Visit report: integrator of bagging lines for feed, fertiliser and cement mills

They need a palletizing robot arm with a fork gripper, to lift filled bags off a roller conveyor and stack them on pallets. Stacking is still done by hand at their sites. They and similar integrators would take 200 a year.

**Work**
- Bags are up to 800 x 400 x 140 mm and 50 kg. They must travel level and be laid lengthwise or crosswise.
- Rating at the tool face: 90 kg, gripper and bag together.
- Rate: 400 bags an hour, two shifts a day.
- Pick-up: bag centre 2.1 m from the middle of the base, roller tops 750 mm above the floor. The rollers are 50 mm thick at 100 mm pitch.
- Pallets: bag centres 1.2 to 1.9 m out, from a deck at 150 mm to a finished stack of 1.3 m. Bags must pass over the finished stack.
- Conveyor and pallets lie within a 270° arc.
- Bags must land within 2 mm of the same place each time.

**Site**
- The fixed base, with covers and warning lamp, must fit a plot 1.0 m square on a concrete floor.
- Complete weight up to 1,000 kg, for their forklift.
- Abrasive dust, 0 to 40 °C.
- Supply: 380 V three-phase, 5.5 kW mean draw, and air at 0.6 MPa through 12 mm tube.
- Our control cabinet stands apart and connects through two size 24B plugs.
- Tool face to ISO 9409-1-125-6-M10, because they own other grippers.

**Safety**
- If power or air fails, neither arm nor bag may fall.
- After a weekend switched off it must restart without being referenced again.

Our shop welds, grinds, prints, bends, machines and assembles. Suppliers forge, mould, cast, stamp, extrude and cut gears, and sell drives, pneumatics and electronics.

# The design

**What the stack asks of the arm**

The hardest place is not the longest reach. It is carrying a bag over a finished 1.3 m stack at 1.9 m. The tines hang 450 mm below the tool face, and the face lies 190 below and 222 ahead of the wrist pivot. With a shoulder 260 ahead of the waist and 700 high, the wrist must then stand 1,418 out and 1,240 up from the shoulder, a distance of 1,884 mm. Pick-up at 2.1 m needs only about 1,755.

**An arm, not a portal**

A portal over conveyor and pallets needs feet far outside a 1 m plot. A column with a vertical slide fits the plot, but its guides run in abrasive dust and carry 90 kg at 1.9 m, or 1.7 kN m, all the time. An arm's driven axes are all rotary, and lip seals close them.

I take a lower arm of 980 and a forearm of 1,030. The elbow stops 32.5° short of straight, which gives 1,930 mm from shoulder to wrist and 2,412 mm from waist to tool axis. Links a tenth shorter would give 1,737 and miss the top layer.

**Keeping the bag level without a motor**

A driven wrist pitch would add a fifth motor and brake at the far end. Two parallelograms do the job passively: turret, lower arm, rocker and rear link; then rocker, forearm, wrist and upper link. Four driven axes remain: waist, shoulder, elbow and tool.

The payload's overhang is 90 x 9.81 x 0.222 = 196 N m. With the forearm 24° above level, the upper link's lever is down to 117 mm, so it carries 1.7 kN. With the lower arm 40° behind upright, the rear link's lever is 137 mm and its force 1.4 kN. The second parallelogram would go flat at 40° above level, so the controller must limit the forearm to 24°. The elbow's own range would let it reach 57.5° with the lower arm upright, so a stop between rocker and forearm must be added.

**Where the elbow motor sits**

A motor at the turret could drive the elbow through a rod, but that rod would come on top of the levelling links. On the elbow axis, motor and reducer weigh 64 kg and cost the shoulder about 590 N m at full reach. I accept that, because the rear link then only levels.

**Torque, axis by axis**

- Shoulder: at full reach the payload asks 883 N x 1.93 m = 1.7 kN m, and the arm itself about 2.7 by estimated masses. A 15 kN gas spring on a 149 mm lever gives back 2.2, which leaves 2.2 kN m. The drive gives 35 N m x 158 x 0.85 = 4.7 kN m. The spring's lever is almost nil when the arm is upright.
- Elbow: 909 N m from the payload and about 530 from forearm and wrist. The drive gives 19 x 128 x 0.85 = 2,070 N m.
- Waist: a 27:91 gear pair and a 35.61:1 hollow reducer make 117:1, since the motor rides on the turret. The reducer's rating, about 3,130 N m, is the limit. The hollow centre lets the cables through.
- Tool: bag and gripper have about 6 kg m² and the drive 340 N m, so speed rather than torque sets the turning time.

All four are servo motors with brakes and absolute encoders. Cells and a small board on the side cover feed the encoders while the cabinet is off.

**Iron and aluminium castings**

Base, turret, link post, rocker and links are ductile iron. Lower arm, forearm and wrist housing are A356, since weight there loads the shoulder. The lower arm is a hollow box with walls of about 12 mm. A waist swing at rated torque should stress its neck to about 43 MPa, an estimate still to be tested. The drive's peak would make it 107, more than A356 bears for good, so the neck must be thickened or the torque capped.

At 200 a year sand casting suits these shapes: patterns pay, and cores make the hollows. Welded boxes would need jigs and stress relief for each arm. Casting asks for draft of 1 to 1.5°, 3 mm of stock on machined faces, and windows that hold the cores.

The pivots of links and wrist use pairs of tapered roller bearings on alloy steel pins, behind lip seals and caps. Each spacer between two cones is ground to its own pair.

The waist gears are turned from steel bought hardened and tempered, and hobbed last on their ground seats, so no flank needs grinding.

**A fork that passes between rollers**

Nine tines a jaw at 100 mm pitch match the conveyor. Each is 25 wide in a 50 mm gap. They are laser-cut and bent from 10 mm 5052. With bag and press plate pushing, a jaw carries 540 N, or 60 N a tine. At the tip that stresses the heel to about 17 MPa.

One 63 mm cylinder drives both jaws through cranks and a tie rod. Two cylinders would need synchronising. It pulls 1,680 N on 118 mm, or 198 N m. Bag and press ask (245 + 295) N x 0.075 m = 41 N m a jaw, 81 for both; the rest is for the swing. Its 80 mm stroke opens the jaws by 39°, so the tips part to about 560 mm.

A guided twin cylinder presses the bag down during the move. Frame pieces are stock profile and machined or laser-cut 6061.

**Stops that spend a cheap piece**

Polyurethane buffers end waist, shoulder and elbow. At the waist, a 15 mm steel dog meets a post on the base 350 mm from the axis. The drive's peak of 7,800 N m makes 22 kN there. The 70 mm tongue yields near 50 kN: 235 MPa x 12,250 mm³ / 58 mm. A crash therefore bends a screwed-on plate and spares the post, which bears 100. The lower arm isn't spared: 50 kN x 0.35 m = 17.5 kN m would stress its neck to about 240 MPa, past the yield of A356, so the waist needs shock absorbers too.

**Cables and air**

The harness rises through a 75 mm tube in the waist and twists over 700 mm. At 160° that is 229° a metre, for cable rated at 360. It then follows the arm in clamps to the valves at the wrist. A 1,250 mm free loop feeds the gripper, and a whole turn either way takes 1,100. Without current the valves shut the jaws; without air, check valves hold them.

**Assembly and service**

Cable tube, waist reducer and wheel go into the base, then the turret comes down. Lower arm, shoulder motor, forearm and elbow motor follow. The wrist is built on a bench and pinned on. Links, waist pinion and motor, balancer, harness and covers come next, and the gripper last. The balancer goes in without gas and is charged in place. Pairs of 6 mm gauge holes reset each encoder after a motor change.

**Check against the brief**

- Payload: the drives' rated torques hold it at full reach; castings and bearings are to be tested under load. Gripper and largest bag make 88 kg.
- Pick-up: met, 1,755 mm of 1,930. Stack: met for the tines, not yet shown for the bag. At 1.9 m the tines rise to 1,335 mm, 35 above the stack, and pass 25 above it as the jaws open. How far a soft bag sags between the jaws is to be tested; beyond 45 mm it would drag, and the tines must be longer.
- Arc: met, 320°. Tool rotation is 360° either way, and the parallelograms keep the bag level.
- Bag size: met. The tines stand 406 mm apart inside, which leaves a 400 mm bag 3 mm a side; with the rails 15 mm nearer, they would squeeze it by 12 a side. The closed tips stand 170 mm apart. The jaw buffers' faces stand 133 mm outside the jaw shafts; 20 mm nearer, they would catch the swing arms before the jaws are fully open.
- Rate: to be tested. Two 120° swings of 1.2 s, four lifts of about 1 s and the gripping make some 7 s, against 9 allowed; swings of 270° would use up the rest.
- Repeatability: to be tested. The waist gears' play gives 0.24 / 136.5 / 34.61 x 2,412 = 0.12 mm; the reducers add theirs. Beside a neighbour the jaws must open above its top, so the bag drops about 160 mm, and that scatter counts too. Nor do the tines centre the bag: one 400 mm wide can lie 3 mm to either side, more than the 2 allowed, so the conveyor needs guides that bring it in truer; the integrator has still to be asked for them.
- Plot: met, 857 x 778 mm with hood and lamp.
- Weight: 735 kg specified. With full casting walls it may come nearer 835. Both are below 1,000; the first arm must be weighed.
- Supply and plugs: met by layout. Tool face: met. Recess and threads follow the standard, and the 10 mm pin sits in this gripper's seat plate, which leaves a plain hole in the tool face; a pin standing out there would ask every other gripper for a hole. The 5.5 kW mean draw is to be measured.
- Power or air failure, and restart after a weekend: provided for, to be tested.
- Dust, temperature and two-shift life: to be tested.

Still open: a shoulder buffer takes about 200 J, enough for teaching speed but not for a crash at full speed. Shock absorbers must take the buffers' place at both ends and halt the loaded arm from full speed. Their size, the force on the cast lugs and the swing they cost have to be worked out. The same goes for the elbow: its buffers are no bigger, and at 148° a second the payload alone brings 0.5 x 88 x (1.03 x 2.58)² = 310 J. On a flat floor the gripper lands before the shoulder reaches its front end, so that part of the range serves only a robot on a pedestal. The waist reducer's screw pattern must be confirmed when ordering.

The model below doesn't yet have any of these new stops, and they hold up its release.

design.py (build123d, millimetres) builds the pieces and their assembly, and ends with product, the parts list, where each made piece names the folder of its shop programs. Its other words: bodies: what moves as one, the first standing still; joins: how the copies of a body hold; joints: a tree, each at 0 in the pose drawn; loops: pins that close a linkage; couples: gears, screws, belts and cables; cables: drawn only; order: each copy with the way it comes from, and how far; show: about six seconds of the product at work; stands: false if it is held, hung or bolted down; mounted: what a wall, door or bench holds; yearly: how many are made in a year; spec: the ratings, loads, sizes and flows of such a product; drives: what moves each axis; tools: tool points with their payload; unit: two parts of one bought reducer or screw; tolerances: datums, sizes and fits that matter, by piece. Part 1 of 5:

FILE: design.py
"""Four-axis bag palletizer with a pneumatic fork gripper: 90 kg at the flange, gripper and bag together."""

import math
from collections import defaultdict, namedtuple
from functools import cache

from build123d import *


# ---------------------------------------------------------------- axes
SHOULDER = (260, 700)                      # ahead of the waist, above the floor
ARM_LENGTH, ARM_ANGLE = 980, 56.5          # lower arm and rear link, above level
ARM_SWING, STOP_GAP = (130, -1.5), 0.5     # the ends of its range, above level; the buffers touch half a degree further
FORE_LENGTH, FORE_ANGLE = 1030, -18        # forearm and upper link
REAR_CRANK = (-340, 192)                   # short side of the first parallelogram
UPPER_CRANK = (320, 270)                   # short side of the second
TOOL_AHEAD, TOOL_DROP = 222, 190           # wrist pivot to the flange's face

# ---------------------------------------------------------------- shop sizes
DRAFT, STOCK, LEAD_IN, KEY_ROOM, NUT_HIGH = 1.5, 3, 0.8, 0.3, 6.8
Thread = namedtuple("Thread", "pitch core clear head sink key")      # ISO coarse threads and ISO 4762 heads
M = {3: Thread(0.5, 2.5, 3.4, 5.5, 6.5, 2.5), 4: Thread(0.7, 3.3, 4.5, 7, 8, 3), 5: Thread(0.8, 4.2, 5.5, 8.5, 10, 4),
     6: Thread(1, 5, 6.6, 10, 11, 5), 8: Thread(1.25, 6.8, 9, 13, 15, 6), 10: Thread(1.5, 8.5, 11, 16, 18, 8),
     12: Thread(1.75, 10.2, 13.5, 18, 20, 10), 16: Thread(2, 14, 17.5, 24, 26, 14), 20: Thread(2.5, 17.5, 22, 30, 33, 17)}
# Every bore for a spigot, a pin or a sliding ring is H7 and drawn at size; its play comes off what goes in.
DOWEL = (10, 20)
# Beside a spigot or a first dowel, a diamond pin clocks the piece and gives 0.11 either way along the line between the two
DIAMOND_SHANK, DIAMOND_HEAD, DIAMOND_LAND, DIAMOND_FLANK, DOWEL_POSITION = 10.03, 9.94, 2.5, 30, 0.08      # the last is the zone that each pin hole's axis lies in
GAUGE_HOLE = (6, 10)                       # a gauge with two pins enters a joint's pair of holes only in the pose as drawn, and so zeroes its encoder
WAIST_GAUGE, SHOULDER_GAUGE, ELBOW_GAUGE, TOOL_GAUGE = 67.5, 67.5, 90, 120      # round each axis; at shoulder and elbow, from the lower arm


def evenly(count, start=0):
    return tuple(start + 360 * k / count for k in range(count))


# ---------------------------------------------------------------- servo motors, with 24 V brake and absolute encoder
Motor = namedtuple("Motor", "side length spigot pcd bolt shaft reach key key_high draw cap cap_high plug hand kg name")
MAIN_MOTOR = Motor(180, 340, 114.3, 200, 12, 35, 79, 10, 3, 10, 104, 38, 26, 1, 29, "AC servo motor 180 frame 380 V 5.5 kW 35 N m at 1500 rpm, 4000 at most, 23 A, 60 A at peak, brake, encoder")
ELBOW_MOTOR = Motor(180, 230, 114.3, 200, 12, 35, 79, 10, 3, 10, 104, 38, 26, 1, 20, "AC servo motor 180 frame 380 V 3 kW 19 N m at 1500 rpm, 4000 at most, 13 A, 35 A at peak, brake, encoder")
TOOL_MOTOR = Motor(130, 160, 110, 145, 8, 22, 55, 6, 2.5, 5, 84, 28, 20, -1, 8, "AC servo motor 130 frame 380 V 1.5 kW 5 N m at 3000 rpm, 5000 at most, 4.5 A, 14 A at peak, brake, encoder")
MOTOR_FLANGE, SHAFT_SHOULDER, MOTOR_WALL = 18, 8, 35      # the wall lies between a motor and its reducer

# ---------------------------------------------------------------- two-stage cycloidal reducers
Reducer = namedtuple("Reducer", "carrier body flange length top bottom case_pcd case_count case_bolt pcd angles bolt dowels bore sun crank ratio kg name")
SHOULDER_BOLTS = tuple(group + 12.5 * (k - 2.5) for group in (90, 210, 330) for k in range(6))
WAIST_GEAR = Reducer(340, 370, 440, 115, 35, 70, 405, 16, 12, 316, evenly(18, 10), 12, (340,), 126, 124, 112, 35.61, 80, "hollow cycloidal reducer size 320C 35.61:1 3136 N m")
SHOULDER_GEAR = Reducer(260, 284, 325, 130, 50, 80, 304, 16, 12, 236, SHOULDER_BOLTS, 12, (30,), 54, 30, 70, 159, 52, "cycloidal reducer size 500N 159:1 4900 N m")
ELBOW_GEAR = Reducer(260, 284, 325, 128, 80, 105, 304, 16, 12, 160, evenly(16, 11.25), 12, (0,), 54, 30, 70, 129, 44, "cycloidal reducer size 320E 129:1 3136 N m")
TOOL_GEAR = Reducer(100, 126, 159, 66, 20, 40, 143, 12, 6, 60, evenly(8, 22.5), 10, (), 34, 16, 28, 81, 6, "cycloidal reducer size 42N 81:1 412 N m")
RING_PINS, DOWEL_INSET = 40, 12
# Fifteen of the waist carrier's eighteen evenly spaced threads take a screw; two lie under the pinion and one under the cheek's wall
WAIST_BOLTS, CHEEK_BOLT = tuple(angle for angle in WAIST_GEAR.angles if angle not in (250, 270, 330)), 350
# Grease goes in on one side of each reducer and out on the other. At shoulder and elbow a groove under the carrier leads it to the middle
Groove = namedtuple("Groove", "angle start end wide deep")
CHEEK_GROOVE, ELBOW_GROOVE = Groove(21, 22, 116, 12, 10), Groove(90, 22, 112, 8, 8)

# ---------------------------------------------------------------- pivots on two tapered roller bearings
Pivot = namedtuple("Pivot", "journal outer wide cup collar seal_wide boss length gap nut nut_high pitch bolt pcd cap cap_pcd cap_bolt")
LINK_PIVOT = Pivot(35, 62, 18, 14, 45, 7, 94, 66, 4, 52, 8, 1.5, 8, 30, 90, 76, 5)            # ISO 355 32007X, KM7
MAIN_PIVOT = Pivot(60, 95, 23, 17.5, 70, 8, 138, 78, 5, 80, 11, 2, 10, 46, 130, 112, 6)       # ISO 355 32012X, KM12
PIN_SPIGOT, PIN_GRIP, PIN_THREAD, PIN_ROOT, CAP_THICK, CAP_THREAD = 20, 21, 16, 0.6, 10, 14
RIB_WIDE, RIB_HIGH = 8, 4                                       # both cups are pressed against the rib between them
FIT_STOCK = 0.45                                                # on each face of a cone spacer: bearings and rib may ask for up to 0.8 more than its drawn length
CUP_GRIP, PIN_PLAY = 0.04, 0.02                                 # P7 bores; g6 pins, on which the cones slide until the nut clamps them
TUBE_GRIP, SEAL_GRIP, BALL_GRIP = 0.1, 0.05, 0.02               # interference of the cable tube, the seals' rubber rims, and the m5 and M7 seats of ball bearings

# ---------------------------------------------------------------- base
FOOT, FOOT_CORNER, FOOT_PAD, FOOT_Z, PAD_TOP = 660, 80, 155, (10, 35), 40
PAD_IN, PAD_OUT = FOOT / 2 - FOOT_PAD, FOOT / 2 + 1
PAD_OUTLINE = ((PAD_IN, PAD_IN, 20), (PAD_OUT, PAD_IN, 8), (PAD_OUT, PAD_OUT, FOOT_CORNER), (PAD_IN, PAD_OUT, 8))
BASE_TOP, BASE_WALL = 260, 12
BASE_CONE = ((288, 10), (286, 60, 30), (222, 166, 60), (219, BASE_TOP + STOCK))
BASE_FLOOR = (175, 190)
ANCHORS, ANCHOR_SPOT = ((290, 215), (215, 290)), 42             # for M20 anchors, which come with the foundation
JACKS = ((293, 256, 50), (256, 293, 50), (232, 232, 60))        # levelling screws: x, y, length
REAR_BOX, SIDE_BOX = (-410, 150, 215), (-332, 128, 162)         # face, half width, top
BOX_RIM, STOP_POST = 23, (-368, -332, 44, 318)
STOP_RIB, STOP_GUSSET, STOP_ARCH = (-359, -335), (142, 280), (116, 160, 36)      # carries the post across the box: half width and top outside, and the arch inside
RATING_PLATE, RATING_AT = (84, 66, 1), (-240, 166)
HOOD = (-362, -458, -487, 2)                                    # front, rear at the top, rear at the foot, sheet
HOOD_SCREWS, HOOD_HALF, HOOD_PAD = (-392, (60, 123)), 154, (9, 138)      # the pads under its screws: half width, top
COVER_THICK = 4
SOCKETS, EARTH = ((-70, 125), (10, 125), (85, 125)), (105, 60)  # power, feedback, air; the earth stud
SOCKET, SOCKET_HOLES, SOCKET_WINDOW = (43, 140, 29, 4.5), (32, 130), (35, 112)      # size 24B bulkhead housings
SHELF, SHELF_Z, SHELF_BOLTS = (170, 190, 28, 4), 41, (-60, 30)      # carries the cables' clamps: width, length, leg, sheet
SHELF_CLAMPS, SHELF_BOLT_HIGH = (170, 42), 19
BEACON_AT, BEACON_D, BEACON_THREAD = (318, -395), 104, 92
BOARD, BOARD_HOLES, BOARD_POST, BOARD_CORNER, BOARD_HOLE = (100, 70, 1.6), (88, 58), 10, 3, 3.2      # encoder backup board
BOARD_AT, CELLS_AT, CELL_POSTS = (-42, 86), (55, 86), ((0, -38), (0, 38))

# ---------------------------------------------------------------- turret and waist drive
CARRIER_Z = BASE_TOP + WAIST_GEAR.bottom
TABLE_BOTTOM, TABLE_FLOOR, TABLE_TOP, TABLE_R = 314, 405, 425, 275
TABLE_RIBS = (-24, -3, 20, 60, 100, 138, 178, 216, 298)
MODULE, PINION_TEETH, WHEEL_TEETH, BACKLASH = 3, 27, 91, 0.12
PINION_ANGLE, PINION_R = -106, MODULE * (PINION_TEETH + WHEEL_TEETH) / 2
WHEEL_Z, WHEEL_ROOM, WHEEL_HUB, WHEEL_PCD = (340, 370), (288, 378), 170, 148
WHEEL_BEARING, RING_SHOULDER, PINION_BEARING = (110, 140, 16), 132, (55, 100, 21)      # 61822 with the bore of its shoulders, and 6211-2RS
WHEEL_BEARING_Z, FOOT_BEARING_Z, FOOT_BOSS, WHEEL_FLOAT = 376, 198, 164, 0.3      # wheel and centre gear stand between a bearing in the base and one in the turret
PINION_BEARING_Z, PEDESTAL_TOP, PEDESTAL_D, DRIVER_ROOM = 470, 529, 134, 22
PINION_SEAL, PINION_SEAL_Z, PINION_CAP, CIRCLIP = (55, 110, 12), 506, (47, 7), (52, 62, 2)
PINION_GUIDE, PINION_GUIDE_Z = (55, 90, 18), 415                # a floating 6011-2RS, so that the teeth don't bend the motor's shaft
# Both stand above the gear room's grease, so they are sealed and greased for life; the pocket under the lip seal has an inlet and an outlet of its own
LIP_PORT_Z, PORT_BOSS = 499, 22
TUBE_D, TUBE_BORE, TUBE_Z, TUBE_SEAL, TUBE_SEAL_TOP = 90, 75, (166, 420), (90, 115, 12), 408
LINER = (70, 89, 20, 10)                                        # in each mouth of the tube: bore, rim, length inside, height outside
DRAIN_D, DRAIN_PCD, DRAINS = 10, 490, (80, 230, 320)
CHEEK_D, CHEEK_FACE, CHEEK_BACK, CHEEK_ROOM = 370, 95, -15, 332
CHEEK_LEG = ((90, 380), (322, 380), (378, 526), (420, 640), (90, 700))
CHEEK_POCKET = ((178, 428, 8), (296, 428, 10), (338, 530, 10), (190, 505, 10))
CHEEK_HOLES = tuple((122, z) for z in (462, 484, 506))
CHEEK_WINDOW = ((186, 436, 8), (262, 502, 6), (196, 498, 8))
FRONT_LUG = ((370, 524, 6), (456, 552, 10), (452, 574, 6), (400, 604, 6), (350, 600, 6))
REAR_STOP_ANGLE, REAR_STOP_R = 151.5, 210                       # the rear buffer's face, round the shoulder
REAR_LUG = ((-46, 0, 6), (22, 0, 6), (22, 26, 6), (-48, 68, 6), (-70, 40, 6))      # from that buffer's seat, x outward
STAND_X, STAND_Y, STAND_TOP = (-272, -150), (-22, 193), 677
STAND_BOLTS = tuple((x, z) for x in (-247, -175) for z in (452, 646))
STAND_RECESS = (-170, -130, -40, 46)                            # lets a driver reach the waist's two rear screws
POST_ROWS = (36, 142)
POST_BOLTS, POST_DOWELS = [tuple((x, y) for x in places for y in POST_ROWS) for places in ((-246, -190), (-218,))]
POST_FOOT, POST_FACE = 20, -122
# The dog's tongue holds the drive's peak, 22 kN. In a crash at speed it yields from 50 kN and folds at 75; post and dowels bear 100, and the dog is renewed.
DOG_Z, DOG_THICK, DOG_DOWEL, TONGUE_HALF = 309, 15, (20, 40), 35
DOG_PAD, DOG_TONGUE = ((230, 100, 8), (268, 100, 10), (292, TONGUE_HALF, 10)), (360, TONGUE_HALF, 8)      # half of each outline
DOG_BOLTS, DOG_DOWELS = [tuple((x, s * y) for x, y in places for s in (-1, 1)) for places in (((249, 84), (266, 26)), ((257, 55),))]
BUFFER_D, BUFFER_HIGH, ARM_BUFFER_SIZE = 32, 18, (50, 35)

# ---------------------------------------------------------------- balancer
BALANCER_Y, BALANCER_FOOT, BALANCER_EYE = 250, (-255, 520), (54, -166)      # the eye on the lower arm
BALANCER_D, BALANCER_BARREL, BALANCER_ROD, BALANCER_PIN = 80, 365, 36, 30
BALANCER_STROKE = 200                                           # the arm uses 171 of it, with either of its buffers squeezed flat
CHEEK_PLATE, PLATE_GAP, PIN_FLANGE, PIN_FLANGE_PCD = 15, 84, 68, 50
CLEVIS_GAP, ROD_EYE = 54, 48                                    # the eye floats on its pin, clear of the cast slot
SPACER_D, SPACER_SPIGOT, SPACER_PILOT = 32, 24, 5               # the spacers are pressed into both plates, and reach on into the stand
PLATE_WASHER = (17, 40, 6)
PLATE_OUTLINE = ((-312, 428, 20), (-150, 428, 3), (-150, 484, 2), (-70, 484, 2), (-70, 428, 3), (-10, 428, 12),
                 (-110, 590, 200), (-165, 672, 30), (-285, 672, 20), (-318, 605, 60), (-394, 521, 30))
PLATE_HOLES, PLATE_CLAMP = tuple((-330, z) for z in (499, 521, 543)), (-110, 484)

# ---------------------------------------------------------------- lower arm: x along it, y to its rear, z to the motor side
ARM_PARTING, ARM_DISC, ARM_HEAD, ARM_EAR_BACK, CLEVIS_TOP = -108, 340, 334, -175, -84
ARM_ROWS = ((120, -116, 104, -286, -24), (205, -144, 80, -288, -30), (290, -148, 64, -284, -72), (385, -150, 59, -276, -95), (490, -152, 60, -268, -96),
            (600, -154, 62, -262, -96), (710, -154, 65, -257, -96), (810, -154, 84, -254, -97), (890, -155, 116, -252, -98), (972, -156, 146, -250, -98))
ARM_ROOM_ROWS = ((132, -108, 88, -273, -38), (205, -131, 67, -275, -43), (290, -136, 52, -272, -84), (385, -138, 47, -264, -107), (490, -140, 48, -256, -108),
                 (600, -142, 50, -250, -108), (710, -142, 53, -245, -108), (810, -142, 71, -242, -109), (890, -143, 103, -240, -110), (940, -143, 120, -239, -110))
ARM_SLOPE = ((620, -330), (775, -170, 80), (1200, -170), (1200, -330))      # clears the rocker with the front buffer squeezed flat
ARM_CLEVIS = ((-26, -226, 55), (100, -216, 55), (190, -146, 120), (270, -138, 20), (270, 60, 20), (104, 120, 50), (55, 10, 110), (16, -110, 80))
# The balancer's rod swings in a slot with a round end. Beside it a pocket stops short of the end wall, so that the arm meets the shoulder ring as a closed box.
ARM_SLOT, SLOT_ROUND = ((-70, -270, 30), (102, -270, 30), (102, -182, 30), (166, -118, 30), (166, 160, 30), (-70, 160, 30)), 24
ARM_POCKET, POCKET_ROUND = ((-70, -206, 30), (112, -206, 44), (112, 160, 30), (-70, 160, 30)), 24
ARM_CLEVIS_WINDOW = ((72, -92, 12), (165, -70, 14), (160, 45, 14), (100, 10, 40))
ARM_PANEL, PANEL_FLOOR = (262, 400, -126, 46, 24), -88          # sunk into the ramp that rises to the shoulder
PANEL_BACK = ((205, -38), (252, PANEL_FLOOR - 13, 40), (400, PANEL_FLOOR - 13), (400, -38))      # the wall behind it, seen from the front
ARM_WINDOW, ARM_WINDOW_SIZE = (565, -46), (150, 74)
# The stop block curves round the cheek, so that both of its ends meet the turret's buffers square; x runs out along the face of its own buffer.
ARM_STOP_ANGLE = REAR_STOP_ANGLE - ARM_SWING[0] - STOP_GAP
ARM_STOP_SEAT, ARM_STOP_FOOT, ARM_STOP_TOP, ARM_STOP_DRAFT, ARM_BUFFER_R = -33.5, -70, 44, 1, 218
ARM_STOP = ((190, ARM_STOP_SEAT, 6), (178, -98, 160), (128.5, -142.5, 6), (153.5, -171.5, 8), (220, -114, 150), (234, ARM_STOP_SEAT, 6))
ARM_LUG = ((760, 26, 6), (722, -72, 6), (775, -40, 6))
# At the elbow the forearm's buffers meet that lug when folded, and this one when stretched, 2 degrees past the range
STRETCH_ANGLE, STRETCH_LUG, LUG_TOP = -30.5, ((170, 15, 4), (226, 15, 5), (226, 38, 5), (160, 64, 4)), -54
ARM_VENT, ARM_VENT_SIZE, ARM_HOLES = (262, -212), (64, 36), ((170, -148), (138, -148))
ARM_CLAMPS = ((300, 8, 180, -296), (640, 8, 0, -276))           # x, y, direction, pad

# ---------------------------------------------------------------- forearm
FORE_PARTING, FORE_RING, FORE_DISH, FORE_FACE, FORE_BACK, FORE_SEAT = 10, 336, 308, 100, -50, 45
FORE_ROWS = ((30, -160, 160, -47, 93), (150, -128, 168, -47, 93), (280, -88, 160, -47, 90), (440, -58, 141, -46, 82), (600, -46, 119, -45, 72),
             (750, -48, 95, -44, 61), (890, -60, 69, -43, 48), (1022, -62, 56, -42, 41))
FORE_ROOM_ROWS = ((80, -135, 152, -35, 81), (185, -104, 154, -35, 80), (300, -71, 145, -35, 77), (440, -46, 129, -34, 70), (600, -34, 107, -33, 60),
                  (770, -37, 80, -32, 47), (890, -48, 57, -31, 36), (1000, -50, 45, -30, 30))
FORE_WINDOWS = ((316, 54, -7, 126, 54), (632, 44, -9, 110, 38))     # x, y, angle, length, width
FORE_CLAMPS = ((146, 200, 108, 103), (536, 34, -10, 90))
TIP_LAND = (79, 14)                                             # bore and width, between the wrist's cups
FORE_TIP, WINDOW_FRAME = 45, (10, 92)                           # the frame round the first window: width, top
FORE_PADS = ((402, 472, 62, 112, 86), (290, 390, 20, 110, -51))     # from and to in x and y, face
FORE_STOP, FORE_STOP_FOOT, FORE_BUFFERS = (184, 254, -44, -2), -90, ((232, -1), (204, 1))      # x and side of each buffer
ELBOW_WASHER, ELBOW_SINK = (13, 24, 2.5), 15.5                  # hardened washers spread the carrier screws' load on the aluminium

# ---------------------------------------------------------------- rocker and links
ROCKER_FACE, ROCKER_PLATE, ROCKER_PARTING = -180, (-228, -192), -204
ROCKER_OUTLINE = ((-366, 168, 10), (-150, 62, 300), (-40, -48, 30), (40, -48, 30), (190, 150, 400), (350, 238, 10), (300, 300, 10), (10, 138, 640), (-330, 230, 10))
ROCKER_WINDOW = ((-125, 138, 12), (-52, 78, 20), (48, 78, 20), (108, 156, 12), (-5, 132, 300))
ROCKER_POCKETS = (((-290, 152, 6), (-140, 72, 6), (-92, 30, 6), (-76, 60, 6), (-152, 132, 10), (-140, 164, 6), (-278, 200, 6)),
                  ((84, 34, 6), (176, 156, 60), (272, 220, 6), (256, 254, 6), (134, 188, 6), (128, 150, 6), (70, 66, 6)))
ROCKER_CLAMP = (228, 274, 29)
LINK_EYE, LINK_THICK, LINK_WEB = 50, 40, 9
REAR_BOW, REAR_WIDE, REAR_POCKETS = 113, 84, ((130, 425), (555, 850))
UPPER_WIDE, UPPER_POCKETS, UPPER_POCKET = 56, (228, 518, 812), (250, 34)
LINK_BOSS, REAR_BOSSES = (24, 3), (72, ARM_LENGTH / 2, 908)
UPPER_PITCH, UPPER_LAND = 220, 42                               # the far side has five bosses, with a pocket between each two
UPPER_BOSSES = tuple(FORE_LENGTH / 2 + UPPER_PITCH * k for k in range(-2, 3))

# ---------------------------------------------------------------- wrist, from its pivot
WRIST_BOTTOM, WRIST_DECK, WRIST_R, WRIST_NECK, NECK_BOTTOM = -66, 20, 110, 162, -112
FORK_IN, FORK_OUT, FORK_SINK = 49, 80, 60
HORN_ROWS = ((0, (321, -8), (292, 72), (196, 95), 18), (70, (323, 8), (296, 78), (202, 100), 18), (135, (330, 62), (304, 108), (228, 130), 22),
             (195, (338, 146), (320, 168), (272, 180), 32), (258, (340, 202), (324, 211), (300, 211), 44))
HORN_STRUT = ((30, 48, 66), (270, 172, 156))
HORN_WEB = ((150, 110, 111, 28, 0), (290, 180, 155, 110, -40))      # fans out from the strut into the horn: x, z, y, depth, lean
WRIST_CLAMP, WRIST_PAD, WRIST_FAR_PADS = (47, 0, 180, 102), 116, ((92, 85), (160, 106))
VALVE_PLATE = ((236, -44, 4), (320, -44, 4), (320, -130, 4), (340, -130, 4), (340, -4, 4), (420, -4, 4), (420, 22, 4), (340, 22, 4), (340, 208, 4), (398, 208, 4),
               (398, 234, 4), (362, 234, 4), (362, 284, 4), (302, 284, 4), (302, 234, 4), (254, 234, 4), (254, 208, 4), (320, 208, 4), (320, -14, 4), (236, -14, 4))
VALVE_PLATE_BOLTS, VALVES, REGULATOR, PLATE_THICK = ((250, -29), (286, -29)), ((273, 221), (380, 221)), (396, 9), 10
FLANGE_D, FLANGE_BORE, FLANGE_PCD, FLANGE_BOLTS, FLANGE_GRIP = 160, 80, 125, evenly(6, 30), 19      # ISO 9409-1-125-6-M10
FLANGE_PORT, FLANGE_SUMP = (180, 26), (16, 16)                  # the tool reducer's grease inlet: angle and height
HARNESS_D, CLAMP_THICK, CLAMP_HIGH, CLAMP_BOLTS, CLAMP_SPAN = 34, 6, 25, (-52, -88), 58
CONDUIT_D, CONDUIT_AT = 26, (332, 267)
Block = namedtuple("Block", "wide long high span ways sink", defaults=(0,))      # two-part clamps; each way is (x, diameter)
HARNESS_BLOCK, CONDUIT_BLOCK = Block(71, 30, 58, 52, ((0, HARNESS_D),), 6), Block(59, 30, 42, 40, ((0, CONDUIT_D),))      # DIN 3015-1, M6 on 52 and 40 centres
LEAD_BLOCK = Block(86, 24, 27, 72, ((-22, 14), (-3, 14), (12, 8), (24, 8)))

# ---------------------------------------------------------------- gripper, from the flange's face
SEAT, SEAT_BLOCK = (256, 240, 15), 40
BEAM, BEAM_CORE, BEAM_X, BEAM_Y = (30, 60), 6.8, 113, (-330, 270)      # 30 x 60 profile, slot 8
SEAT_BOLT_Y, BEAM_BOLT_Y, BEAM_WASHER = 107, 245, (8.4, 21, 4)         # the washers bridge the slots; 10 N m, so as not to crush the profile
SPIGOT_D, SPIGOT_HIGH, SEAT_WINDOW = FLANGE_BORE - 0.04, 5, (-46, 46, 9, SEAT_BLOCK - 9, 7)
CROSS_THICK = 15
CROSS_OUTLINE = ((-192, 92, 6), (-97, 92, 6), (-97, 200, 8), (97, 200, 8), (97, 92, 6), (192, 92, 6), (192, 300, 6), (97, 300, 6), (97, 244, 8), (-97, 244, 8),
                 (-97, 300, 6), (-192, 300, 6))
SHAFT_D, SHAFT_Y, BLOCK_X, BLOCK_HIGH, BLOCK_SPAN, BLOCK_FOOT = 25, 160, 146, 36.5, 105, 15      # UCP205
SWING_X, SWING_THICK, SWING_FACE, SWING_BORE = 177, 20, 89, 42  # the bore takes a 25 x 42 locking sleeve
SWING_OUTLINE = ((-36, 35, 34), (15, 35, 34), (SWING_FACE, -52, 40), (SWING_FACE, -223, 4), (65, -223, 2), (65, -74, 50), (12, -35, 20), (-36, -35, 34))
KEY = (8, 63, 3, 7)                                             # DIN 6885 A: width, length, height above the shaft, height
RAIL, RAIL_Y, RAIL_Z = (840, 25, 12), 213, (-284, -374)      # the upper rail's screws pass under the jaw buffers
TINE_COUNT, TINE_PITCH, TINE_BAR, TINE_Z = 9, 100, (25, 10), (-259, -450)
TINE_TIP, TINE_BEND, TINE_BEVEL, TINE_EDGE = 85, 15, 12, 2
# The linkage between the jaws: on its long crank the cylinder holds them shut with 198 N m, against 150 from bag, press and a full swing
TIE_ARM, RAM_ARM, CRANK_THICK, CRANK_HUB, CRANK_PIN, TIE_THICK, TIE_X, JAW_OPENS = 60, 120, 20, 48, 12, 12, 70, 40
PIN_SHOULDER, EYE_WIDE = 16, 15                                 # ISO 7379 screws: each bush floats 1 mm on its shoulder, and stands proud of the tie rod
RAM_CRANK, RAM_SLOPE, RAM_REACH, RAM_BORE, RAM_STROKE, RAM_D, RAM_BODY, RAM_HALF = 95, 5, 125, 63, 80, 72, 152, 40      # the stroke ends on its cushions both ways
TRUNNION_BLOCK, TRUNNION_D, TRUNNION_BUSH, TIE_BUSH, BUSH_GRIP = (50, 100), 20, (24, 25), 16, 0.04
PRESS_BODY, PRESS_Z, PRESS_PLATE, PRESS_PISTONS, PRESS_GUIDES = (124, 38, 150), -259, (340, 230, 5), 16, 50
JAW_BUFFER_Y, JAW_BUFFER_BOLTS = 311, (252, 274)

# ---------------------------------------------------------------- frames: in SIDE, x and y are the side view and z points to the motor side
SIDE, FLIP = Rot(90, 0, 0), Rot(180, 0, 0)
ACROSS = Plane.YZ.location                      # x and y are the cross-section, z runs ahead


def polar(radius, angle):
    return radius * math.cos(math.radians(angle)), radius * math.sin(math.radians(angle))


def turn(angle):
    return Rot(0, 0, angle)


def depth(z):
    return Pos(0, 0, z)


AT_SHOULDER = SIDE * Pos(*SHOULDER)
AT_ELBOW = AT_SHOULDER * Pos(*polar(ARM_LENGTH, ARM_ANGLE))
AT_WRIST = AT_ELBOW * Pos(*polar(FORE_LENGTH, FORE_ANGLE))
ARM, FORE, WRIST = AT_SHOULDER * turn(ARM_ANGLE), AT_ELBOW * turn(FORE_ANGLE), Pos(AT_WRIST.position)
REAR_LINK, UPPER_LINK = AT_SHOULDER * Pos(*REAR_CRANK) * turn(ARM_ANGLE), AT_ELBOW * Pos(*UPPER_CRANK) * turn(FORE_ANGLE)
GRIPPER = WRIST * Pos(TOOL_AHEAD, 0, -TOOL_DROP)
PINION = Pos(*polar(PINION_R, PINION_ANGLE))

SHOULDER_FACE, ELBOW_FACE = CHEEK_FACE - MOTOR_WALL, FORE_SEAT - MOTOR_WALL
DOWEL_HOLE = (DOWEL[0], DOWEL[1] / 2)
ARM_DISC_FACE, ARM_EAR_FACE = SHOULDER_FACE - SHOULDER_GEAR.bottom, ELBOW_FACE - ELBOW_GEAR.bottom
TOOL_FACE = NECK_BOTTOM - TOOL_GEAR.bottom
REAR_FACE = POST_FACE - LINK_PIVOT.gap                          # the rear link's side toward its post
UPPER_FACE = ROCKER_FACE - LINK_PIVOT.length - LINK_PIVOT.gap
CLEVIS_OUT = BALANCER_Y + PLATE_GAP / 2 + CHEEK_PLATE
PIN_LENGTH, PIN_HEAD = 2 * CHEEK_PLATE + PLATE_GAP, 6
BEAM_TOP = -SEAT[2] - SEAT_BLOCK
CROSS_TOP = BEAM_TOP - BEAM[1]
SHAFT_Z = CROSS_TOP - CROSS_THICK - BLOCK_HIGH


# ================================================================ features
def contour(corners):
    """A flat face through corners (x, y) or (x, y, radius)."""
    points, runs = [Vector(*c[:2]) for c in corners], []
    for k, (corner, at) in enumerate(zip(corners, points)):
        back, on = (points[k - 1] - at).normalized(), (points[(k + 1) % len(points)] - at).normalized()
        half, radius = math.radians(back.get_angle(on)) / 2, sum(corner[2:])
        middle = at + (back + on).normalized() * (radius / math.sin(half) - radius) if radius else at
        runs.append((at + back * (radius / math.tan(half)), middle, at + on * (radius / math.tan(half))))
    edges = []
    for run, after in zip(runs, runs[1:] + runs[:1]):
        if (run[0] - run[2]).length > 1e-6:
            edges.append(Edge.make_three_point_arc(*run))
        edges.append(Edge.make_line(run[2], after[0]))
    face = Face(Wire(edges))
    return face if face.normal_at().Z > 0 else Face(Wire([e.reversed() for e in edges[::-1]]))


def oblong(x0, x1, y0, y1, radius=0):
    return contour(((x0, y0, radius), (x1, y0, radius), (x1, y1, radius), (x0, y1, radius)))


def mirrored(half):
    """A face that is symmetric about x, from the corners of its upper half."""
    return contour((*half, *[(x, -y, *radius) for x, y, *radius in half[::-1]]))


def disc(d, x=0, y=0):
    return Face(Wire.make_circle(d / 2, Plane((x, y, 0))))


def prism(face, z0, z1):
    return Solid.extrude(depth(z0) * face, (0, 0, z1 - z0))


def slab(face, z0, z1, parting, edge=0, draft=DRAFT):
    """A cast boss, rib or pocket from z0 to z1: widest at the parting, its free ends rounded."""
    widest = min(max(parting, z0), z1)
    with BuildPart() as body:
        for end in sorted({z0, z1} - {widest}):
            with BuildPart(mode=Mode.PRIVATE) as half:
                extrude(face, amount=abs(end - widest), taper=draft)
                if edge:
                    fillet(half.edges().group_by(Axis.Z)[-1], edge)
            add(depth(widest) * (half.part if end > widest else half.part.mirror(Plane.XY)))
    return body.part


def turned(outline):
    """A solid of revolution about Z through corners (r, z) or (r, z, radius)."""
    with BuildPart() as body:
        revolve(SIDE * contour(outline), Axis.Z)
    return body.part


def sleeve(bore, outer, z0, z1, edge=0):
    """The outline of a ring, its edges chamfered."""
    r0, r1 = bore / 2, outer / 2
    if not edge:
        return ((r0, z0), (r1, z0), (r1, z1), (r0, z1))
    return ((r0 + edge, z0), (r1 - edge, z0), (r1, z0 + edge), (r1, z1 - edge), (r1 - edge, z1), (r0 + edge, z1), (r0, z1 - edge), (r0, z0 + edge))


def limb(rows, parting, far, near):
    """A cast beam lofted along X through rows (x, y0, y1, z0, z1), drafted from the parting, its far and near edges rounded."""
    lean = math.tan(math.radians(DRAFT))
    with BuildPart() as body:
        for x, y0, y1, z0, z1 in rows:
            with BuildSketch(Plane.YZ.offset(x)):
                if parting is None:
                    add(contour(((y0, z0, far), (y1, z0, far), (y1, z1, near), (y0, z1, near))))
                else:
                    low, high = lean * (parting - z0), lean * (z1 - parting)
                    add(contour(((y0, parting), (y0 + low, z0, far), (y1 - low, z0, far), (y1, parting), (y1 - high, z1, near), (y0 + high, z1, near))))
        loft()
    return body.part


# A place is a Location on the face of a piece, its z pointing out of the metal.
def ring(at, pcd, angles):
    return [at * Pos(*polar(pcd / 2, angle)) for angle in angles]


def spots(at, points):
    return [at * Pos(*point) for point in points]


def radial(radius, angle, z):
    return turn(angle) * Pos(radius, 0, z) * Rot(0, 90, 0)


def cut(cutter, places=(Location(),)):
    add([place * cutter for place in places], mode=Mode.SUBTRACT)


def drilled(places, d, deep):
    cut(prism(disc(d), -deep, 0.5), places)


def drilled_blind(places, d, deep):
    cut(turned(((0, 0.5), (d / 2, 0.5), (d / 2, -deep), (0, -deep - 0.3 * d))), places)


def reamed(places, d, deep):
    """H7, with room below for the reamer's lead."""
    cut(prism(disc(d), -deep - 0.4 * d, 0.5), places)


def threaded(places, size, deep):
    """Threads that go through their wall."""
    cut(prism(disc(size), -deep, 0.5), places)


def tapped(places, size, deep):
    """Blind threads, drilled three pitches deeper."""
    core, floor = M[size].core / 2, deep + 3 * M[size].pitch
    cut(turned(((0, 0.5), (size / 2, 0.5), (size / 2, -deep), (core, -deep), (core, -floor), (0, -floor - 0.6 * core))), places)


def grease_ports(places, deep, size=10):
    """Threaded at the mouth, drilled on through the wall."""
    tapped(places, size, 12)
    drilled_blind(places, M[size].core, deep)


def grooved(at, groove):
    """A radial groove with round ends; at lies on the axis, in the face."""
    with BuildSketch(mode=Mode.PRIVATE) as slot:
        SlotCenterPoint(((groove.start + groove.end) / 2, 0), (groove.end, 0), groove.wide)
    cut(prism(slot.face(), -groove.deep, 0.5), [at])


def counterbored(places, size, sink, deep, across=0):
    wide, narrow = (across or M[size].sink) / 2, M[size].clear / 2
    cut(turned(((0, 0.5), (wide, 0.5), (wide, -sink), (narrow, -sink), (narrow, -deep), (0, -deep))), places)


def faced(at, x0, x1, y0, y1):
    cut(prism(oblong(x0, x1, y0, y1), 0, 4 * STOCK), [at])


Seat = namedtuple("Seat", "at face steps cored")      # a face skimmed over a diameter, bores (diameter, depth) under it, and the cored hole


def machined(seats):
    for seat in seats:
        outline = [(0, STOCK + 2)]
        if seat.face:
            outline += [(seat.face / 2, STOCK + 2), (seat.face / 2, 0)]
        if seat.steps:
            mouth = seat.steps[0][0] / 2
            outline += [(mouth + LEAD_IN, STOCK + 2)] * (not seat.face) + [(mouth + LEAD_IN, 0), (mouth, -LEAD_IN)]
            for k, (d, deep) in enumerate(seat.steps):
                outline += [(d / 2, -seat.steps[k - 1][1])] * bool(k) + [(d / 2, -deep)]
        cut(turned(outline + [(0, outline[-1][1])]), [seat.at])


def seat_back(pivot):
    """From a boss's inner face to the pin's shoulder, which the first cone stops on."""
    return pivot.seal_wide + 1


def cup_seat(pivot):
    """The bore for a cup with a seal in front of it."""
    return pivot.outer - CUP_GRIP, seat_back(pivot) + pivot.wide


def rib_bore(pivot):
    return pivot.outer - 2 * RIB_HIGH


def boss_core(pivot, x=0, y=0):
    return disc(rib_bore(pivot) - 2 * STOCK - 2, x, y)


def bearing_boss(pivot, at):
    """Both sides of a boss that holds a pivot's bearings; at lies on its inner face, z toward the cap."""
    (bore, deep), cored = cup_seat(pivot), rib_bore(pivot) - 12
    steps = ((bore, pivot.length - deep - RIB_WIDE), (rib_bore(pivot), pivot.length - deep + 1))
    return [Seat(at * depth(pivot.length), pivot.boss + 4, steps, cored), Seat(at * FLIP, pivot.boss + 4, ((bore, deep),), cored)]


def cast_through(face, z0, z1, parting):
    """An opening that both halves of the mould leave."""
    cut(slab(face, parting, z1 + 2 * STOCK, z1 + 2 * STOCK))
    cut(slab(face, z0 - 2 * STOCK, parting, z0 - 2 * STOCK))


def pin_boss(pivot, at, thick):
    """Both sides of a boss that a pivot's pin is screwed to; at lies on the face toward the bearings."""
    heads = ((pivot.pcd + M[pivot.bolt].head + 3, thick - PIN_SPIGOT - PIN_GRIP),)
    return [Seat(at, pivot.boss + 4, ((pivot.collar, PIN_SPIGOT),), 0), Seat(at * depth(-thick) * FLIP, pivot.boss + 4, heads, 0)]


def pin_bolts(pivot, at):
    return ring(at * depth(-PIN_SPIGOT - PIN_GRIP) * FLIP, pivot.pcd, evenly(6))


def cap_bolts(pivot, at):
    return ring(at, pivot.cap_pcd, evenly(6))


def motor_bolts(motor, at):
    return ring(at, motor.pcd, evenly(4, 45))


def case_bolts(gear, at):
    return ring(at, gear.case_pcd, evenly(gear.case_count, 180 / gear.case_count))


def carrier_dowels(gear, at):
    """On the casting that the carrier's face lies against; x points away from the axis."""
    return [at * turn(angle) * Pos(gear.carrier / 2 - DOWEL_INSET, 0) * FLIP for angle in gear.dowels]


def block_bolts(block, at):
    return spots(at, ((-block.span / 2, 0), (block.span / 2, 0)))


def clamp_at(x, y, direction, z, facing=Location()):
    return Pos(x, y, z) * turn(direction) * facing


def clamp_pad(at):
    """The seat and the two threads for a harness clamp's plate."""
    return Seat(at * Pos(sum(CLAMP_BOLTS) / 2, 0), 78, (), 0), spots(at, [(x, 0) for x in CLAMP_BOLTS])


def pad_boss(at, deep):
    return at * slab(oblong(CLAMP_BOLTS[1] - 16, CLAMP_BOLTS[0] + 16, -17, 17, 15), -deep, STOCK, -deep)


# ================================================================ base
REAR_WALL = Pos(REAR_BOX[0], 0, 0) * turn(-90) * SIDE           # x across, y up, z out
SIDE_WALL = Pos(0, SIDE_BOX[0], 0) * SIDE
CORNERS = [turn(angle) for angle in evenly(4)]
ANCHOR_HOLES = [place for corner in CORNERS for place in spots(corner * depth(PAD_TOP - 2), ANCHORS)]
JACK_HOLES = [corner * Pos(x, y, PAD_TOP) for corner in CORNERS for x, y, _ in JACKS]
PLUG_PLATE_BOLTS = [(s * (REAR_BOX[1] - 15), z) for s in (-1, 1) for z in (24, REAR_BOX[2] - 13)]
SIDE_COVER_BOLTS = [(s * (SIDE_BOX[1] - 14), z) for s in (-1, 1) for z in (22, SIDE_BOX[2] - 14)]
HOOD_PADS = [Pos(HOOD_SCREWS[0], 0) * turn(angle) * Pos(0, -HOOD_HALF) * SIDE for angle in (180, 0)]
HOOD_BOLTS = [pad * Pos(0, z) for pad in HOOD_PADS for z in HOOD_SCREWS[1]]
POST_SIDES = [Pos(sum(STOP_POST[:2]) / 2, way * STOP_POST[2], DOG_Z - DOG_THICK / 2) * Rot(-90 * way, 0, 0) for way in (1, -1)]
BEACON_WALL = Pos(0, 2 - FOOT / 2, 0) * SIDE
BASE_PLUG = radial(221, 10, BASE_FLOOR[1] + 14)
BEACON_BOLTS = spots(BEACON_WALL, ((204, 24), (236, 24)))
FOOT_BOSS_TOP = FOOT_BEARING_Z + WHEEL_BEARING[2]
RATING_WALL = Pos(0, -REAR_BOX[1] - 3.5, FOOT_Z[0]) * Rot(89, 0, 0) * Pos(RATING_AT[0], RATING_AT[1] - FOOT_Z[0])
BASE_SEATS = [Seat(depth(BASE_TOP), WAIST_GEAR.flange + 4, ((WAIST_GEAR.body, 45),), WAIST_GEAR.body - 12),
              Seat(depth(FOOT_BOSS_TOP), FOOT_BOSS + 4, ((WHEEL_BEARING[1], WHEEL_BEARING[2]), (RING_SHOULDER, FOOT_BOSS_TOP - BASE_FLOOR[1]),
                                                         (TUBE_D, FOOT_BOSS_TOP - TUBE_Z[0] + 4)), TUBE_D - 10),
              *[Seat(place, ANCHOR_SPOT, (), 0) for place in ANCHOR_HOLES],
              *[Seat(corner * Pos(FOOT / 2 - FOOT_PAD / 2, FOOT / 2 - FOOT_PAD / 2) * FLIP, 216, (), 0) for corner in CORNERS],
              *[Seat(place, 30, (), 0) for place in POST_SIDES], Seat(BEACON_WALL * Pos(240, 20), 150, (), 0)]


@cache
def base_room():
    """The hollow of the base, open at the foot and through both boxes."""
    low, (floor, _) = BASE_CONE[1][0] - BASE_WALL, BASE_FLOOR
    with BuildPart() as room:
        add(turned(((0, -30), (low - 1, -30), (low, 10), (low, 56, 20), (204, floor, 10), (66, floor, 6), (62, 165, 3), (0, 165))))
        add(prism(disc(TUBE_D - 10), 150, BASE_FLOOR[1] + 40))
        for wall, (_, half, top), deep in ((REAR_WALL, REAR_BOX, 270), (SIDE_WALL, SIDE_BOX, 160)):
            add(wall * prism(oblong(BOX_RIM - half, half - BOX_RIM, 36, top - 26, 14), -30, 40))
            add(wall * prism(oblong(10 - half, half - 10, 22, top - BASE_WALL, 12), -deep, -26) - prism(disc(460), floor - 4, BASE_TOP))
        half, top, radius = STOP_ARCH
        cut(ACROSS * prism(oblong(-REAR_BOX[1], REAR_BOX[1], 0, REAR_BOX[2]) - oblong(-half, half, -2 * radius, top, radius), *STOP_RIB))
    return room.part


@cache
def base_skin():
    parting, half = FOOT_Z[0], FOOT / 2
    front, back, wide, high = STOP_POST
    with BuildPart() as base:
        add(slab(oblong(1 - half, half - 1, 1 - half, half - 1, FOOT_CORNER), *FOOT_Z, parting, 5))
        add([corner * slab(contour(PAD_OUTLINE), -STOCK, PAD_TOP, parting, 2) for corner in CORNERS])
        add(turned(((0, parting), *BASE_CONE, (0, BASE_TOP + STOCK))))
        add(slab(oblong(REAR_BOX[0] - 5.5, -100, -REAR_BOX[1] - 3.5, REAR_BOX[1] + 3.5, 14), parting, REAR_BOX[2], parting, 6, 1))
        add(Pos(HOOD_SCREWS[0], 0) * slab(oblong(-HOOD_PAD[0], HOOD_PAD[0], -HOOD_HALF - 4, HOOD_HALF + 4, 3), parting, HOOD_PAD[1], parting, 0, 1))
        add(slab(oblong(-SIDE_BOX[1] - 2, SIDE_BOX[1] + 2, SIDE_BOX[0] - 5.5, -150, 10), parting, SIDE_BOX[2], parting, 4, 1))
        add(slab(oblong(front - 2, back + 2, -wide - 3, wide + 3, 7), REAR_BOX[2] - 10, high, parting, 3, 1))         # waist stop
        foot, top = STOP_GUSSET
        add(ACROSS * prism(contour(((-foot, REAR_BOX[2] - 5), (foot, REAR_BOX[2] - 5), (foot, REAR_BOX[2] + 4, 6), (wide, top), (-wide, top), (-foot, REAR_BOX[2] + 4, 6))), *STOP_RIB))
        add(SIDE * prism(contour(((-408, REAR_BOX[2] - 5), (front + 8, REAR_BOX[2] - 5), (front + 8, 272), (-398, 264, 12))), -9, 9))
        cut(slab(disc(WAIST_GEAR.body - 6), BASE_FLOOR[1] + STOCK, BASE_TOP + 6, BASE_TOP + 6, 8))
        add(slab(disc(FOOT_BOSS), BASE_FLOOR[1], FOOT_BOSS_TOP + STOCK, parting))
        cut(slab(disc(RING_SHOULDER - 2 * STOCK), BASE_FLOOR[1] + STOCK, FOOT_BOSS_TOP + 6, BASE_TOP, 3))
    return base.part


def make_base():
    with BuildPart() as base:
        add(base_skin())
        cut(base_room())
        for wall, (_, half, top) in ((REAR_WALL, REAR_BOX), (SIDE_WALL, SIDE_BOX)):
            faced(wall, -half - 8, half + 8, 4, top + 4)
        for pad in HOOD_PADS:
            faced(pad, -HOOD_PAD[0] - 2, HOOD_PAD[0] + 2, 4, HOOD_PAD[1] + 4)
        machined(BASE_SEATS)
        tapped(case_bolts(WAIST_GEAR, depth(BASE_TOP)), WAIST_GEAR.case_bolt, 24)
        drilled(ANCHOR_HOLES, M[20].clear, PAD_TOP)
        threaded(JACK_HOLES, 16, PAD_TOP + 1)
        tapped(spots(REAR_WALL, PLUG_PLATE_BOLTS) + spots(SIDE_WALL, SIDE_COVER_BOLTS) + HOOD_BOLTS + BEACON_BOLTS, 6, 12)
        tapped(POST_SIDES, 8, 14)
        grease_ports([BASE_PLUG], 44)
        reamed([radial(220, WAIST_GAUGE, BASE_TOP - 15)], *GAUGE_HOLE)
    return base.part


# ================================================================ turret
STAND_FACE = Pos(0, STAND_Y[1], 0) * SIDE * Rot(0, 180, 0)      # x runs rearward here
STAND_HOLES = spots(STAND_FACE, [(-x, z) for x, z in STAND_BOLTS])
DOG_FACE, CHEEK_PORT_R = depth(DOG_Z) * FLIP, 170
CHEEK_PLUG = AT_SHOULDER * radial(CHEEK_PORT_R, CHEEK_GROOVE.angle, SHOULDER_FACE + CHEEK_GROOVE.deep)
LIP_PLUGS = [PINION * radial(MAIN_MOTOR.side / 2 - 2, angle, LIP_PORT_Z) for angle in (0, 180)]
CHEEK_ACCESS = polar(WAIST_GEAR.pcd / 2, CHEEK_BOLT)
CHEEK_BLOCK = Pos(CHEEK_LEG[0][0], 0, 560) * turn(DRAFT) * Pos(0, -58) * Rot(0, -90, 0)
REAR_STOP = AT_SHOULDER * turn(REAR_STOP_ANGLE) * Pos(REAR_STOP_R, BUFFER_HIGH)
SHOULDER_BUFFERS = [SIDE * Pos(429, 587.3, 20) * turn(-30) * Rot(-90, 0, 0), REAR_STOP * Rot(90 - DRAFT, 0, 0) * Pos(0, 20)]
TURRET_PLUG = Pos(*polar(108, 100), TABLE_FLOOR)
WAIST_HOLES = ring(depth(TABLE_FLOOR), WAIST_GEAR.pcd, WAIST_BOLTS)      # spot-faced and masked, so that the screws' heads bear on bare, cut iron

TURRET_SEATS = [
    Seat(depth(CARRIER_Z - 5) * FLIP, WAIST_GEAR.body + 8, ((WAIST_GEAR.carrier, 5),), WHEEL_ROOM[0]),
    Seat(depth(WHEEL_ROOM[1]) * FLIP, 0, ((WHEEL_BEARING[1], WHEEL_BEARING_Z + WHEEL_BEARING[2] + WHEEL_FLOAT - WHEEL_ROOM[1]), (RING_SHOULDER, 17),
                                          (TUBE_SEAL[1], TUBE_SEAL_TOP - WHEEL_ROOM[1])), 100),
    Seat(DOG_FACE * Pos(DOG_DOWELS[0][0], 0), 214, (), 0),
    Seat(PINION * depth(PEDESTAL_TOP), 250, ((MAIN_MOTOR.spigot, 5), (PINION_SEAL[1], PEDESTAL_TOP - PINION_SEAL_Z),
                                             (PINION_BEARING[1] + 0.5, PEDESTAL_TOP - PINION_BEARING_Z - PINION_BEARING[2] - 1),
                                             (PINION_BEARING[1] - BALL_GRIP, PEDESTAL_TOP - PINION_BEARING_Z), (PINION_GUIDE[1], PEDESTAL_TOP - PINION_GUIDE_Z + 2)), 80),
    *[Seat(at, 0, ((SPACER_SPIGOT, SPACER_PILOT),), 0) for at in STAND_HOLES],
    Seat(AT_SHOULDER * depth(CHEEK_FACE), 330, ((MAIN_MOTOR.spigot, 5), (68, 15), (58, MOTOR_WALL + STOCK + 1)), 50),
    Seat(AT_SHOULDER * depth(SHOULDER_FACE - 5) * FLIP, SHOULDER_GEAR.body + 12, ((SHOULDER_GEAR.carrier, 5),), 50)]


def table_pockets():
    """Under the turntable, between its ribs."""
    deck = TABLE_FLOOR - 13
    with BuildPart() as pockets:
        add(turned(((174, 300), (TABLE_R - 10, 300), (TABLE_R - 12, deck, 6), (176, deck, 6))))
        cut(prism(oblong(160, TABLE_R, -6, 6), 290, deck + 1), [turn(angle) for angle in TABLE_RIBS])
        cut(prism(disc(PEDESTAL_D - 18), 290, deck + 1), [PINION])
        cut(prism(mirrored(DOG_PAD), 290, 345))
        add(turned(((84, 360), (WHEEL_ROOM[0] / 2 - 6, 360), (WHEEL_ROOM[0] / 2 - 7, deck, 5), (85, deck, 5))) - PINION * prism(disc(PEDESTAL_D - 18), 290, deck + 1))
    return pockets.part


@cache
def turret_casting():
    x0, x1 = STAND_X
    square = MAIN_MOTOR.side
    with BuildPart() as turret:
        # turntable, with the nose that carries the cheek
        add(turned(((0, TABLE_BOTTOM + 1), (TABLE_R + 12, TABLE_BOTTOM + 2, 3), (TABLE_R + 12, 332, 8), (TABLE_R, 350, 20), (TABLE_R, TABLE_TOP - 1, 5), (0, TABLE_TOP + 6))))
        add(prism(contour(((150, -226), (333, -122, 20), (333, 122, 20), (150, 226))), TABLE_FLOOR - 2, TABLE_TOP - 2))
        add(prism(mirrored(DOG_PAD), DOG_Z - STOCK, 328))
        for y in (-62, 0, 62):
            add(SIDE * prism(contour(((240, 320), (289, 320), (328, 410), (240, 410))), y - 9, y + 9))
        cut(turned(((0, TABLE_FLOOR), (TABLE_R - 16, TABLE_FLOOR, 6), (TABLE_R - 14, TABLE_TOP + 20), (0, TABLE_TOP + 20))))
        add(slab(disc(152), TABLE_FLOOR - 5, TUBE_SEAL_TOP + 8, 0))
        # shoulder cheek
        add(SIDE * slab(contour(CHEEK_LEG), CHEEK_BACK + 2, 76, 0, 5))
        with BuildSketch(Plane.XY.offset(TABLE_FLOOR)):
            add(oblong(300, 328, -118, 118, 8))
        with BuildSketch(Plane.XY.offset(545)):
            add(oblong(356, 386, -88, 10, 8))
        loft()
        cut(slab(contour(CHEEK_POCKET), 52, 90, 90, 4), [SIDE])
        cut(slab(contour(CHEEK_WINDOW), 14, 60, 60, 3), [SIDE])
        add(AT_SHOULDER * turned(((0, CHEEK_BACK), (CHEEK_D / 2 - 0.5, CHEEK_BACK, 4), (CHEEK_D / 2, 0), (CHEEK_D / 2 - 2.5, CHEEK_FACE - 3, 26),
                                  (152, CHEEK_FACE - 2), (149, CHEEK_FACE + STOCK), (0, CHEEK_FACE + STOCK))))
        for at, lug in ((SIDE, FRONT_LUG), (REAR_STOP, REAR_LUG)):
            add(at * slab(contour(lug), -10, 50, 0, 3))
        add(AT_SHOULDER * slab(oblong(-20, 20, 174, 190, 4), -10, 68, 0, 2))
        cut(slab(oblong(CHEEK_PORT_R - 0.6, CHEEK_D / 2 + 20, -12, 12, 5), SHOULDER_FACE - 1, CHEEK_FACE, CHEEK_FACE, 3), [AT_SHOULDER * turn(CHEEK_GROOVE.angle)])
        # stand for the link post and the balancer
        add(SIDE * slab(oblong(x0 - 2, x1 + 2, TABLE_FLOOR - 14, STAND_TOP + STOCK + 4, 12), -STAND_Y[1] - STOCK, -STAND_Y[0], 0, 4, 1))
        cut(slab(oblong(x0 + 30, x1 - 32, 440, 625, 12), 2, 30, 30, 4), [SIDE])
        cut(SIDE * slab(oblong(x0 + 18, x1 - 18, 478, 620, 18), -STAND_Y[1] - 10, -100, -300, 8))
        cut(prism(oblong(*STAND_RECESS, 8), TABLE_FLOOR, STAND_TOP + 20))
        # pedestal of the waist motor
        add(PINION * prism(disc(PEDESTAL_D), TABLE_FLOOR - 5, PEDESTAL_TOP - 20))
        with BuildSketch(PINION * depth(PEDESTAL_TOP - 56)):
            RectangleRounded(PEDESTAL_D - 4, PEDESTAL_D - 4, 60)
        with BuildSketch(PINION * depth(PEDESTAL_TOP - 28)):
            RectangleRounded(square - 4, square - 4, 18)
        loft()
        add(PINION * prism(oblong(2 - square / 2, square / 2 - 2, 2 - square / 2, square / 2 - 2, 18), PEDESTAL_TOP - 28, PEDESTAL_TOP + STOCK))
        add([at * prism(disc(PORT_BOSS), -24, 0) for at in LIP_PLUGS])
        cut(prism(disc(DRIVER_ROOM), TABLE_FLOOR, PEDESTAL_TOP + 10), ring(Location(), WAIST_GEAR.pcd, [a for a in WAIST_BOLTS if abs(a - PINION_ANGLE - 360) < 45]))
        # rooms and pockets
        cut(turned(((0, 300), (WAIST_GEAR.body / 2 + 8, 300), (WAIST_GEAR.body / 2 + 6, CARRIER_Z - 5 - STOCK), (WHEEL_ROOM[0] / 2, CARRIER_Z - 5 - STOCK),
                    (WHEEL_ROOM[0] / 2, WHEEL_ROOM[1], 5), (50, WHEEL_ROOM[1]), (50, 440), (0, 440))))
        cut(table_pockets())
        cut(prism(disc(DRIVER_ROOM, *CHEEK_ACCESS), TABLE_FLOOR, SHOULDER[1] + CHEEK_D / 2))
        cut(slab(contour(((104, 422, 8), (172, 422, 8), (172, 522, 8), (104, 546, 8))), CHEEK_BACK - 5, 56, -100, 5), [SIDE])
        cut(SIDE * prism(oblong(x0 + 12, x1 - 12, 420, 634, 10), 48 - STAND_Y[1], -14)
            - prism(oblong(STAND_RECESS[0] - 12, STAND_RECESS[1], STAND_RECESS[2], STAND_RECESS[3] + 12, 14), TABLE_FLOOR, STAND_TOP))
        cut(prism(disc(PINION_GUIDE[1] + 2), WHEEL_Z[0] - 4, PINION_GUIDE_Z - 1), [PINION])
        cut(prism(disc(PINION_GUIDE[1] - 2 * STOCK), WHEEL_Z[0], PEDESTAL_TOP + 10), [PINION])
        cut(slab(disc(CHEEK_ROOM + 4), CHEEK_BACK - 5, SHOULDER_FACE - 5 - STOCK, CHEEK_BACK - 5, 6), [AT_SHOULDER])
        cut(prism(disc(50), 0, CHEEK_FACE + 10), [AT_SHOULDER])
    return turret.part


def make_turret():
    with BuildPart() as turret:
        add(turret_casting())
        faced(depth(STAND_TOP), STAND_X[0] - 8, STAND_X[1] + 8, STAND_Y[0] - 8, STAND_Y[1] + 8)
        faced(STAND_FACE, -STAND_X[1] - 8, -STAND_X[0] + 8, TABLE_TOP + 2, STAND_TOP + 12)
        machined(TURRET_SEATS)
        counterbored(WAIST_HOLES, WAIST_GEAR.bolt, STOCK, TABLE_FLOOR - CARRIER_Z + 0.5)
        counterbored(ring(AT_SHOULDER * depth(CHEEK_FACE), SHOULDER_GEAR.pcd, SHOULDER_GEAR.angles), SHOULDER_GEAR.bolt, 13, MOTOR_WALL + 1)
        tapped(motor_bolts(MAIN_MOTOR, PINION * depth(PEDESTAL_TOP)) + motor_bolts(MAIN_MOTOR, AT_SHOULDER * depth(CHEEK_FACE)), MAIN_MOTOR.bolt, 20)
        tapped(spots(depth(STAND_TOP), POST_BOLTS), 12, 24)
        tapped([at * depth(-SPACER_PILOT) for at in STAND_HOLES], 16, 28)
        tapped(spots(DOG_FACE, DOG_BOLTS), 12, 23)
        reamed(spots(DOG_FACE, DOG_DOWELS), DOG_DOWEL[0], DOG_DOWEL[1] / 2)
        reamed(spots(depth(STAND_TOP), POST_DOWELS) + carrier_dowels(WAIST_GEAR, depth(CARRIER_Z)) + carrier_dowels(SHOULDER_GEAR, AT_SHOULDER * depth(SHOULDER_FACE)),
               *DOWEL_HOLE)
        reamed([radial(TABLE_R + 12, WAIST_GAUGE, TABLE_BOTTOM + 10), AT_SHOULDER * radial(CHEEK_D / 2, ARM_ANGLE + SHOULDER_GAUGE, 0)], *GAUGE_HOLE)
        drilled(ring(depth(TABLE_FLOOR), DRAIN_PCD, DRAINS), DRAIN_D, 15)
        tapped(block_bolts(LEAD_BLOCK, CHEEK_BLOCK), 6, 10)
        grooved(AT_SHOULDER * depth(SHOULDER_FACE) * turn(CHEEK_GROOVE.angle) * FLIP, CHEEK_GROOVE)
        grease_ports([CHEEK_PLUG], CHEEK_PORT_R - CHEEK_GROOVE.end + 4)
        grease_ports(LIP_PLUGS, 42)
        tapped(SHOULDER_BUFFERS, 8, 14)
        threaded([TURRET_PLUG], 10, 16)
        tapped(spots(SIDE * depth(76), CHEEK_HOLES), 8, 6)
    return turret.part


POST_PIVOT = Pos(*SHOULDER) * Pos(*REAR_CRANK) * depth(POST_FACE)
POST_SEATS = bearing_boss(LINK_PIVOT, POST_PIVOT)
POST_HOLES = [Pos(x, STAND_TOP + POST_FOOT, -y) * Rot(-90, 0, 0) for x, y in POST_BOLTS]
POST_PIN_HOLES = [Pos(x, STAND_TOP, -y) * Rot(90, 0, 0) for x, y in POST_DOWELS]


@cache
def link_post_casting():
    parting, (x, y, _) = POST_FACE + LINK_PIVOT.length / 2, POST_PIVOT.position
    with BuildPart() as post:
        add(slab(oblong(-262, -160, STAND_TOP - STOCK - 1, STAND_TOP + POST_FOOT + 2.5, 4), -158, -20, parting, 0, 1))
        add(slab(contour(((-254, STAND_TOP + 4, 7), (-166, STAND_TOP + 4, 7), (-150, 760, 120), (x + 36, y - 24, 8), (x - 30, y + 32, 8), (-208, 812, 300))),
                 parting - 25, parting + 25, parting, 5))
        add(slab(disc(LINK_PIVOT.boss, x, y), POST_FACE - STOCK, POST_FACE + LINK_PIVOT.length + STOCK, parting))
        pocket = contour(((-228, 712, 6), (-178, 712, 6), (-164, 770, 60), (-124, 838, 5), (-146, 862, 5), (-194, 802, 100)))
        cut(slab(pocket, parting + 7, parting + 30, 0, 3))
        cut(slab(pocket, parting - 30, parting - 7, -300, 3))
        cast_through(boss_core(LINK_PIVOT, x, y), POST_FACE, POST_FACE + LINK_PIVOT.length, parting)
    return post.part


def make_link_post():
    with BuildPart() as post:
        add(link_post_casting())
        faced(Pos(0, STAND_TOP) * Rot(90, 0, 0), -268, -154, -164, -14)
        machined([POST_SEATS[1], POST_SEATS[0], *[Seat(place, 26, (), 0) for place in POST_HOLES]])
        tapped(cap_bolts(LINK_PIVOT, POST_SEATS[0].at), LINK_PIVOT.cap_bolt, CAP_THREAD)
        drilled(POST_HOLES, M[12].clear, POST_FOOT + 1)
        reamed(POST_PIN_HOLES, *DOWEL_HOLE)
    return post.part


# ================================================================ lower arm
HEAD = Pos(ARM_LENGTH, 0)
AXLE_AT = HEAD * depth(ARM_EAR_BACK) * FLIP
EYE_AT = Pos(*BALANCER_EYE, -CLEVIS_OUT) * FLIP
ARM_CLAMP_PLACES = [clamp_at(*clamp, FLIP) for clamp in ARM_CLAMPS]
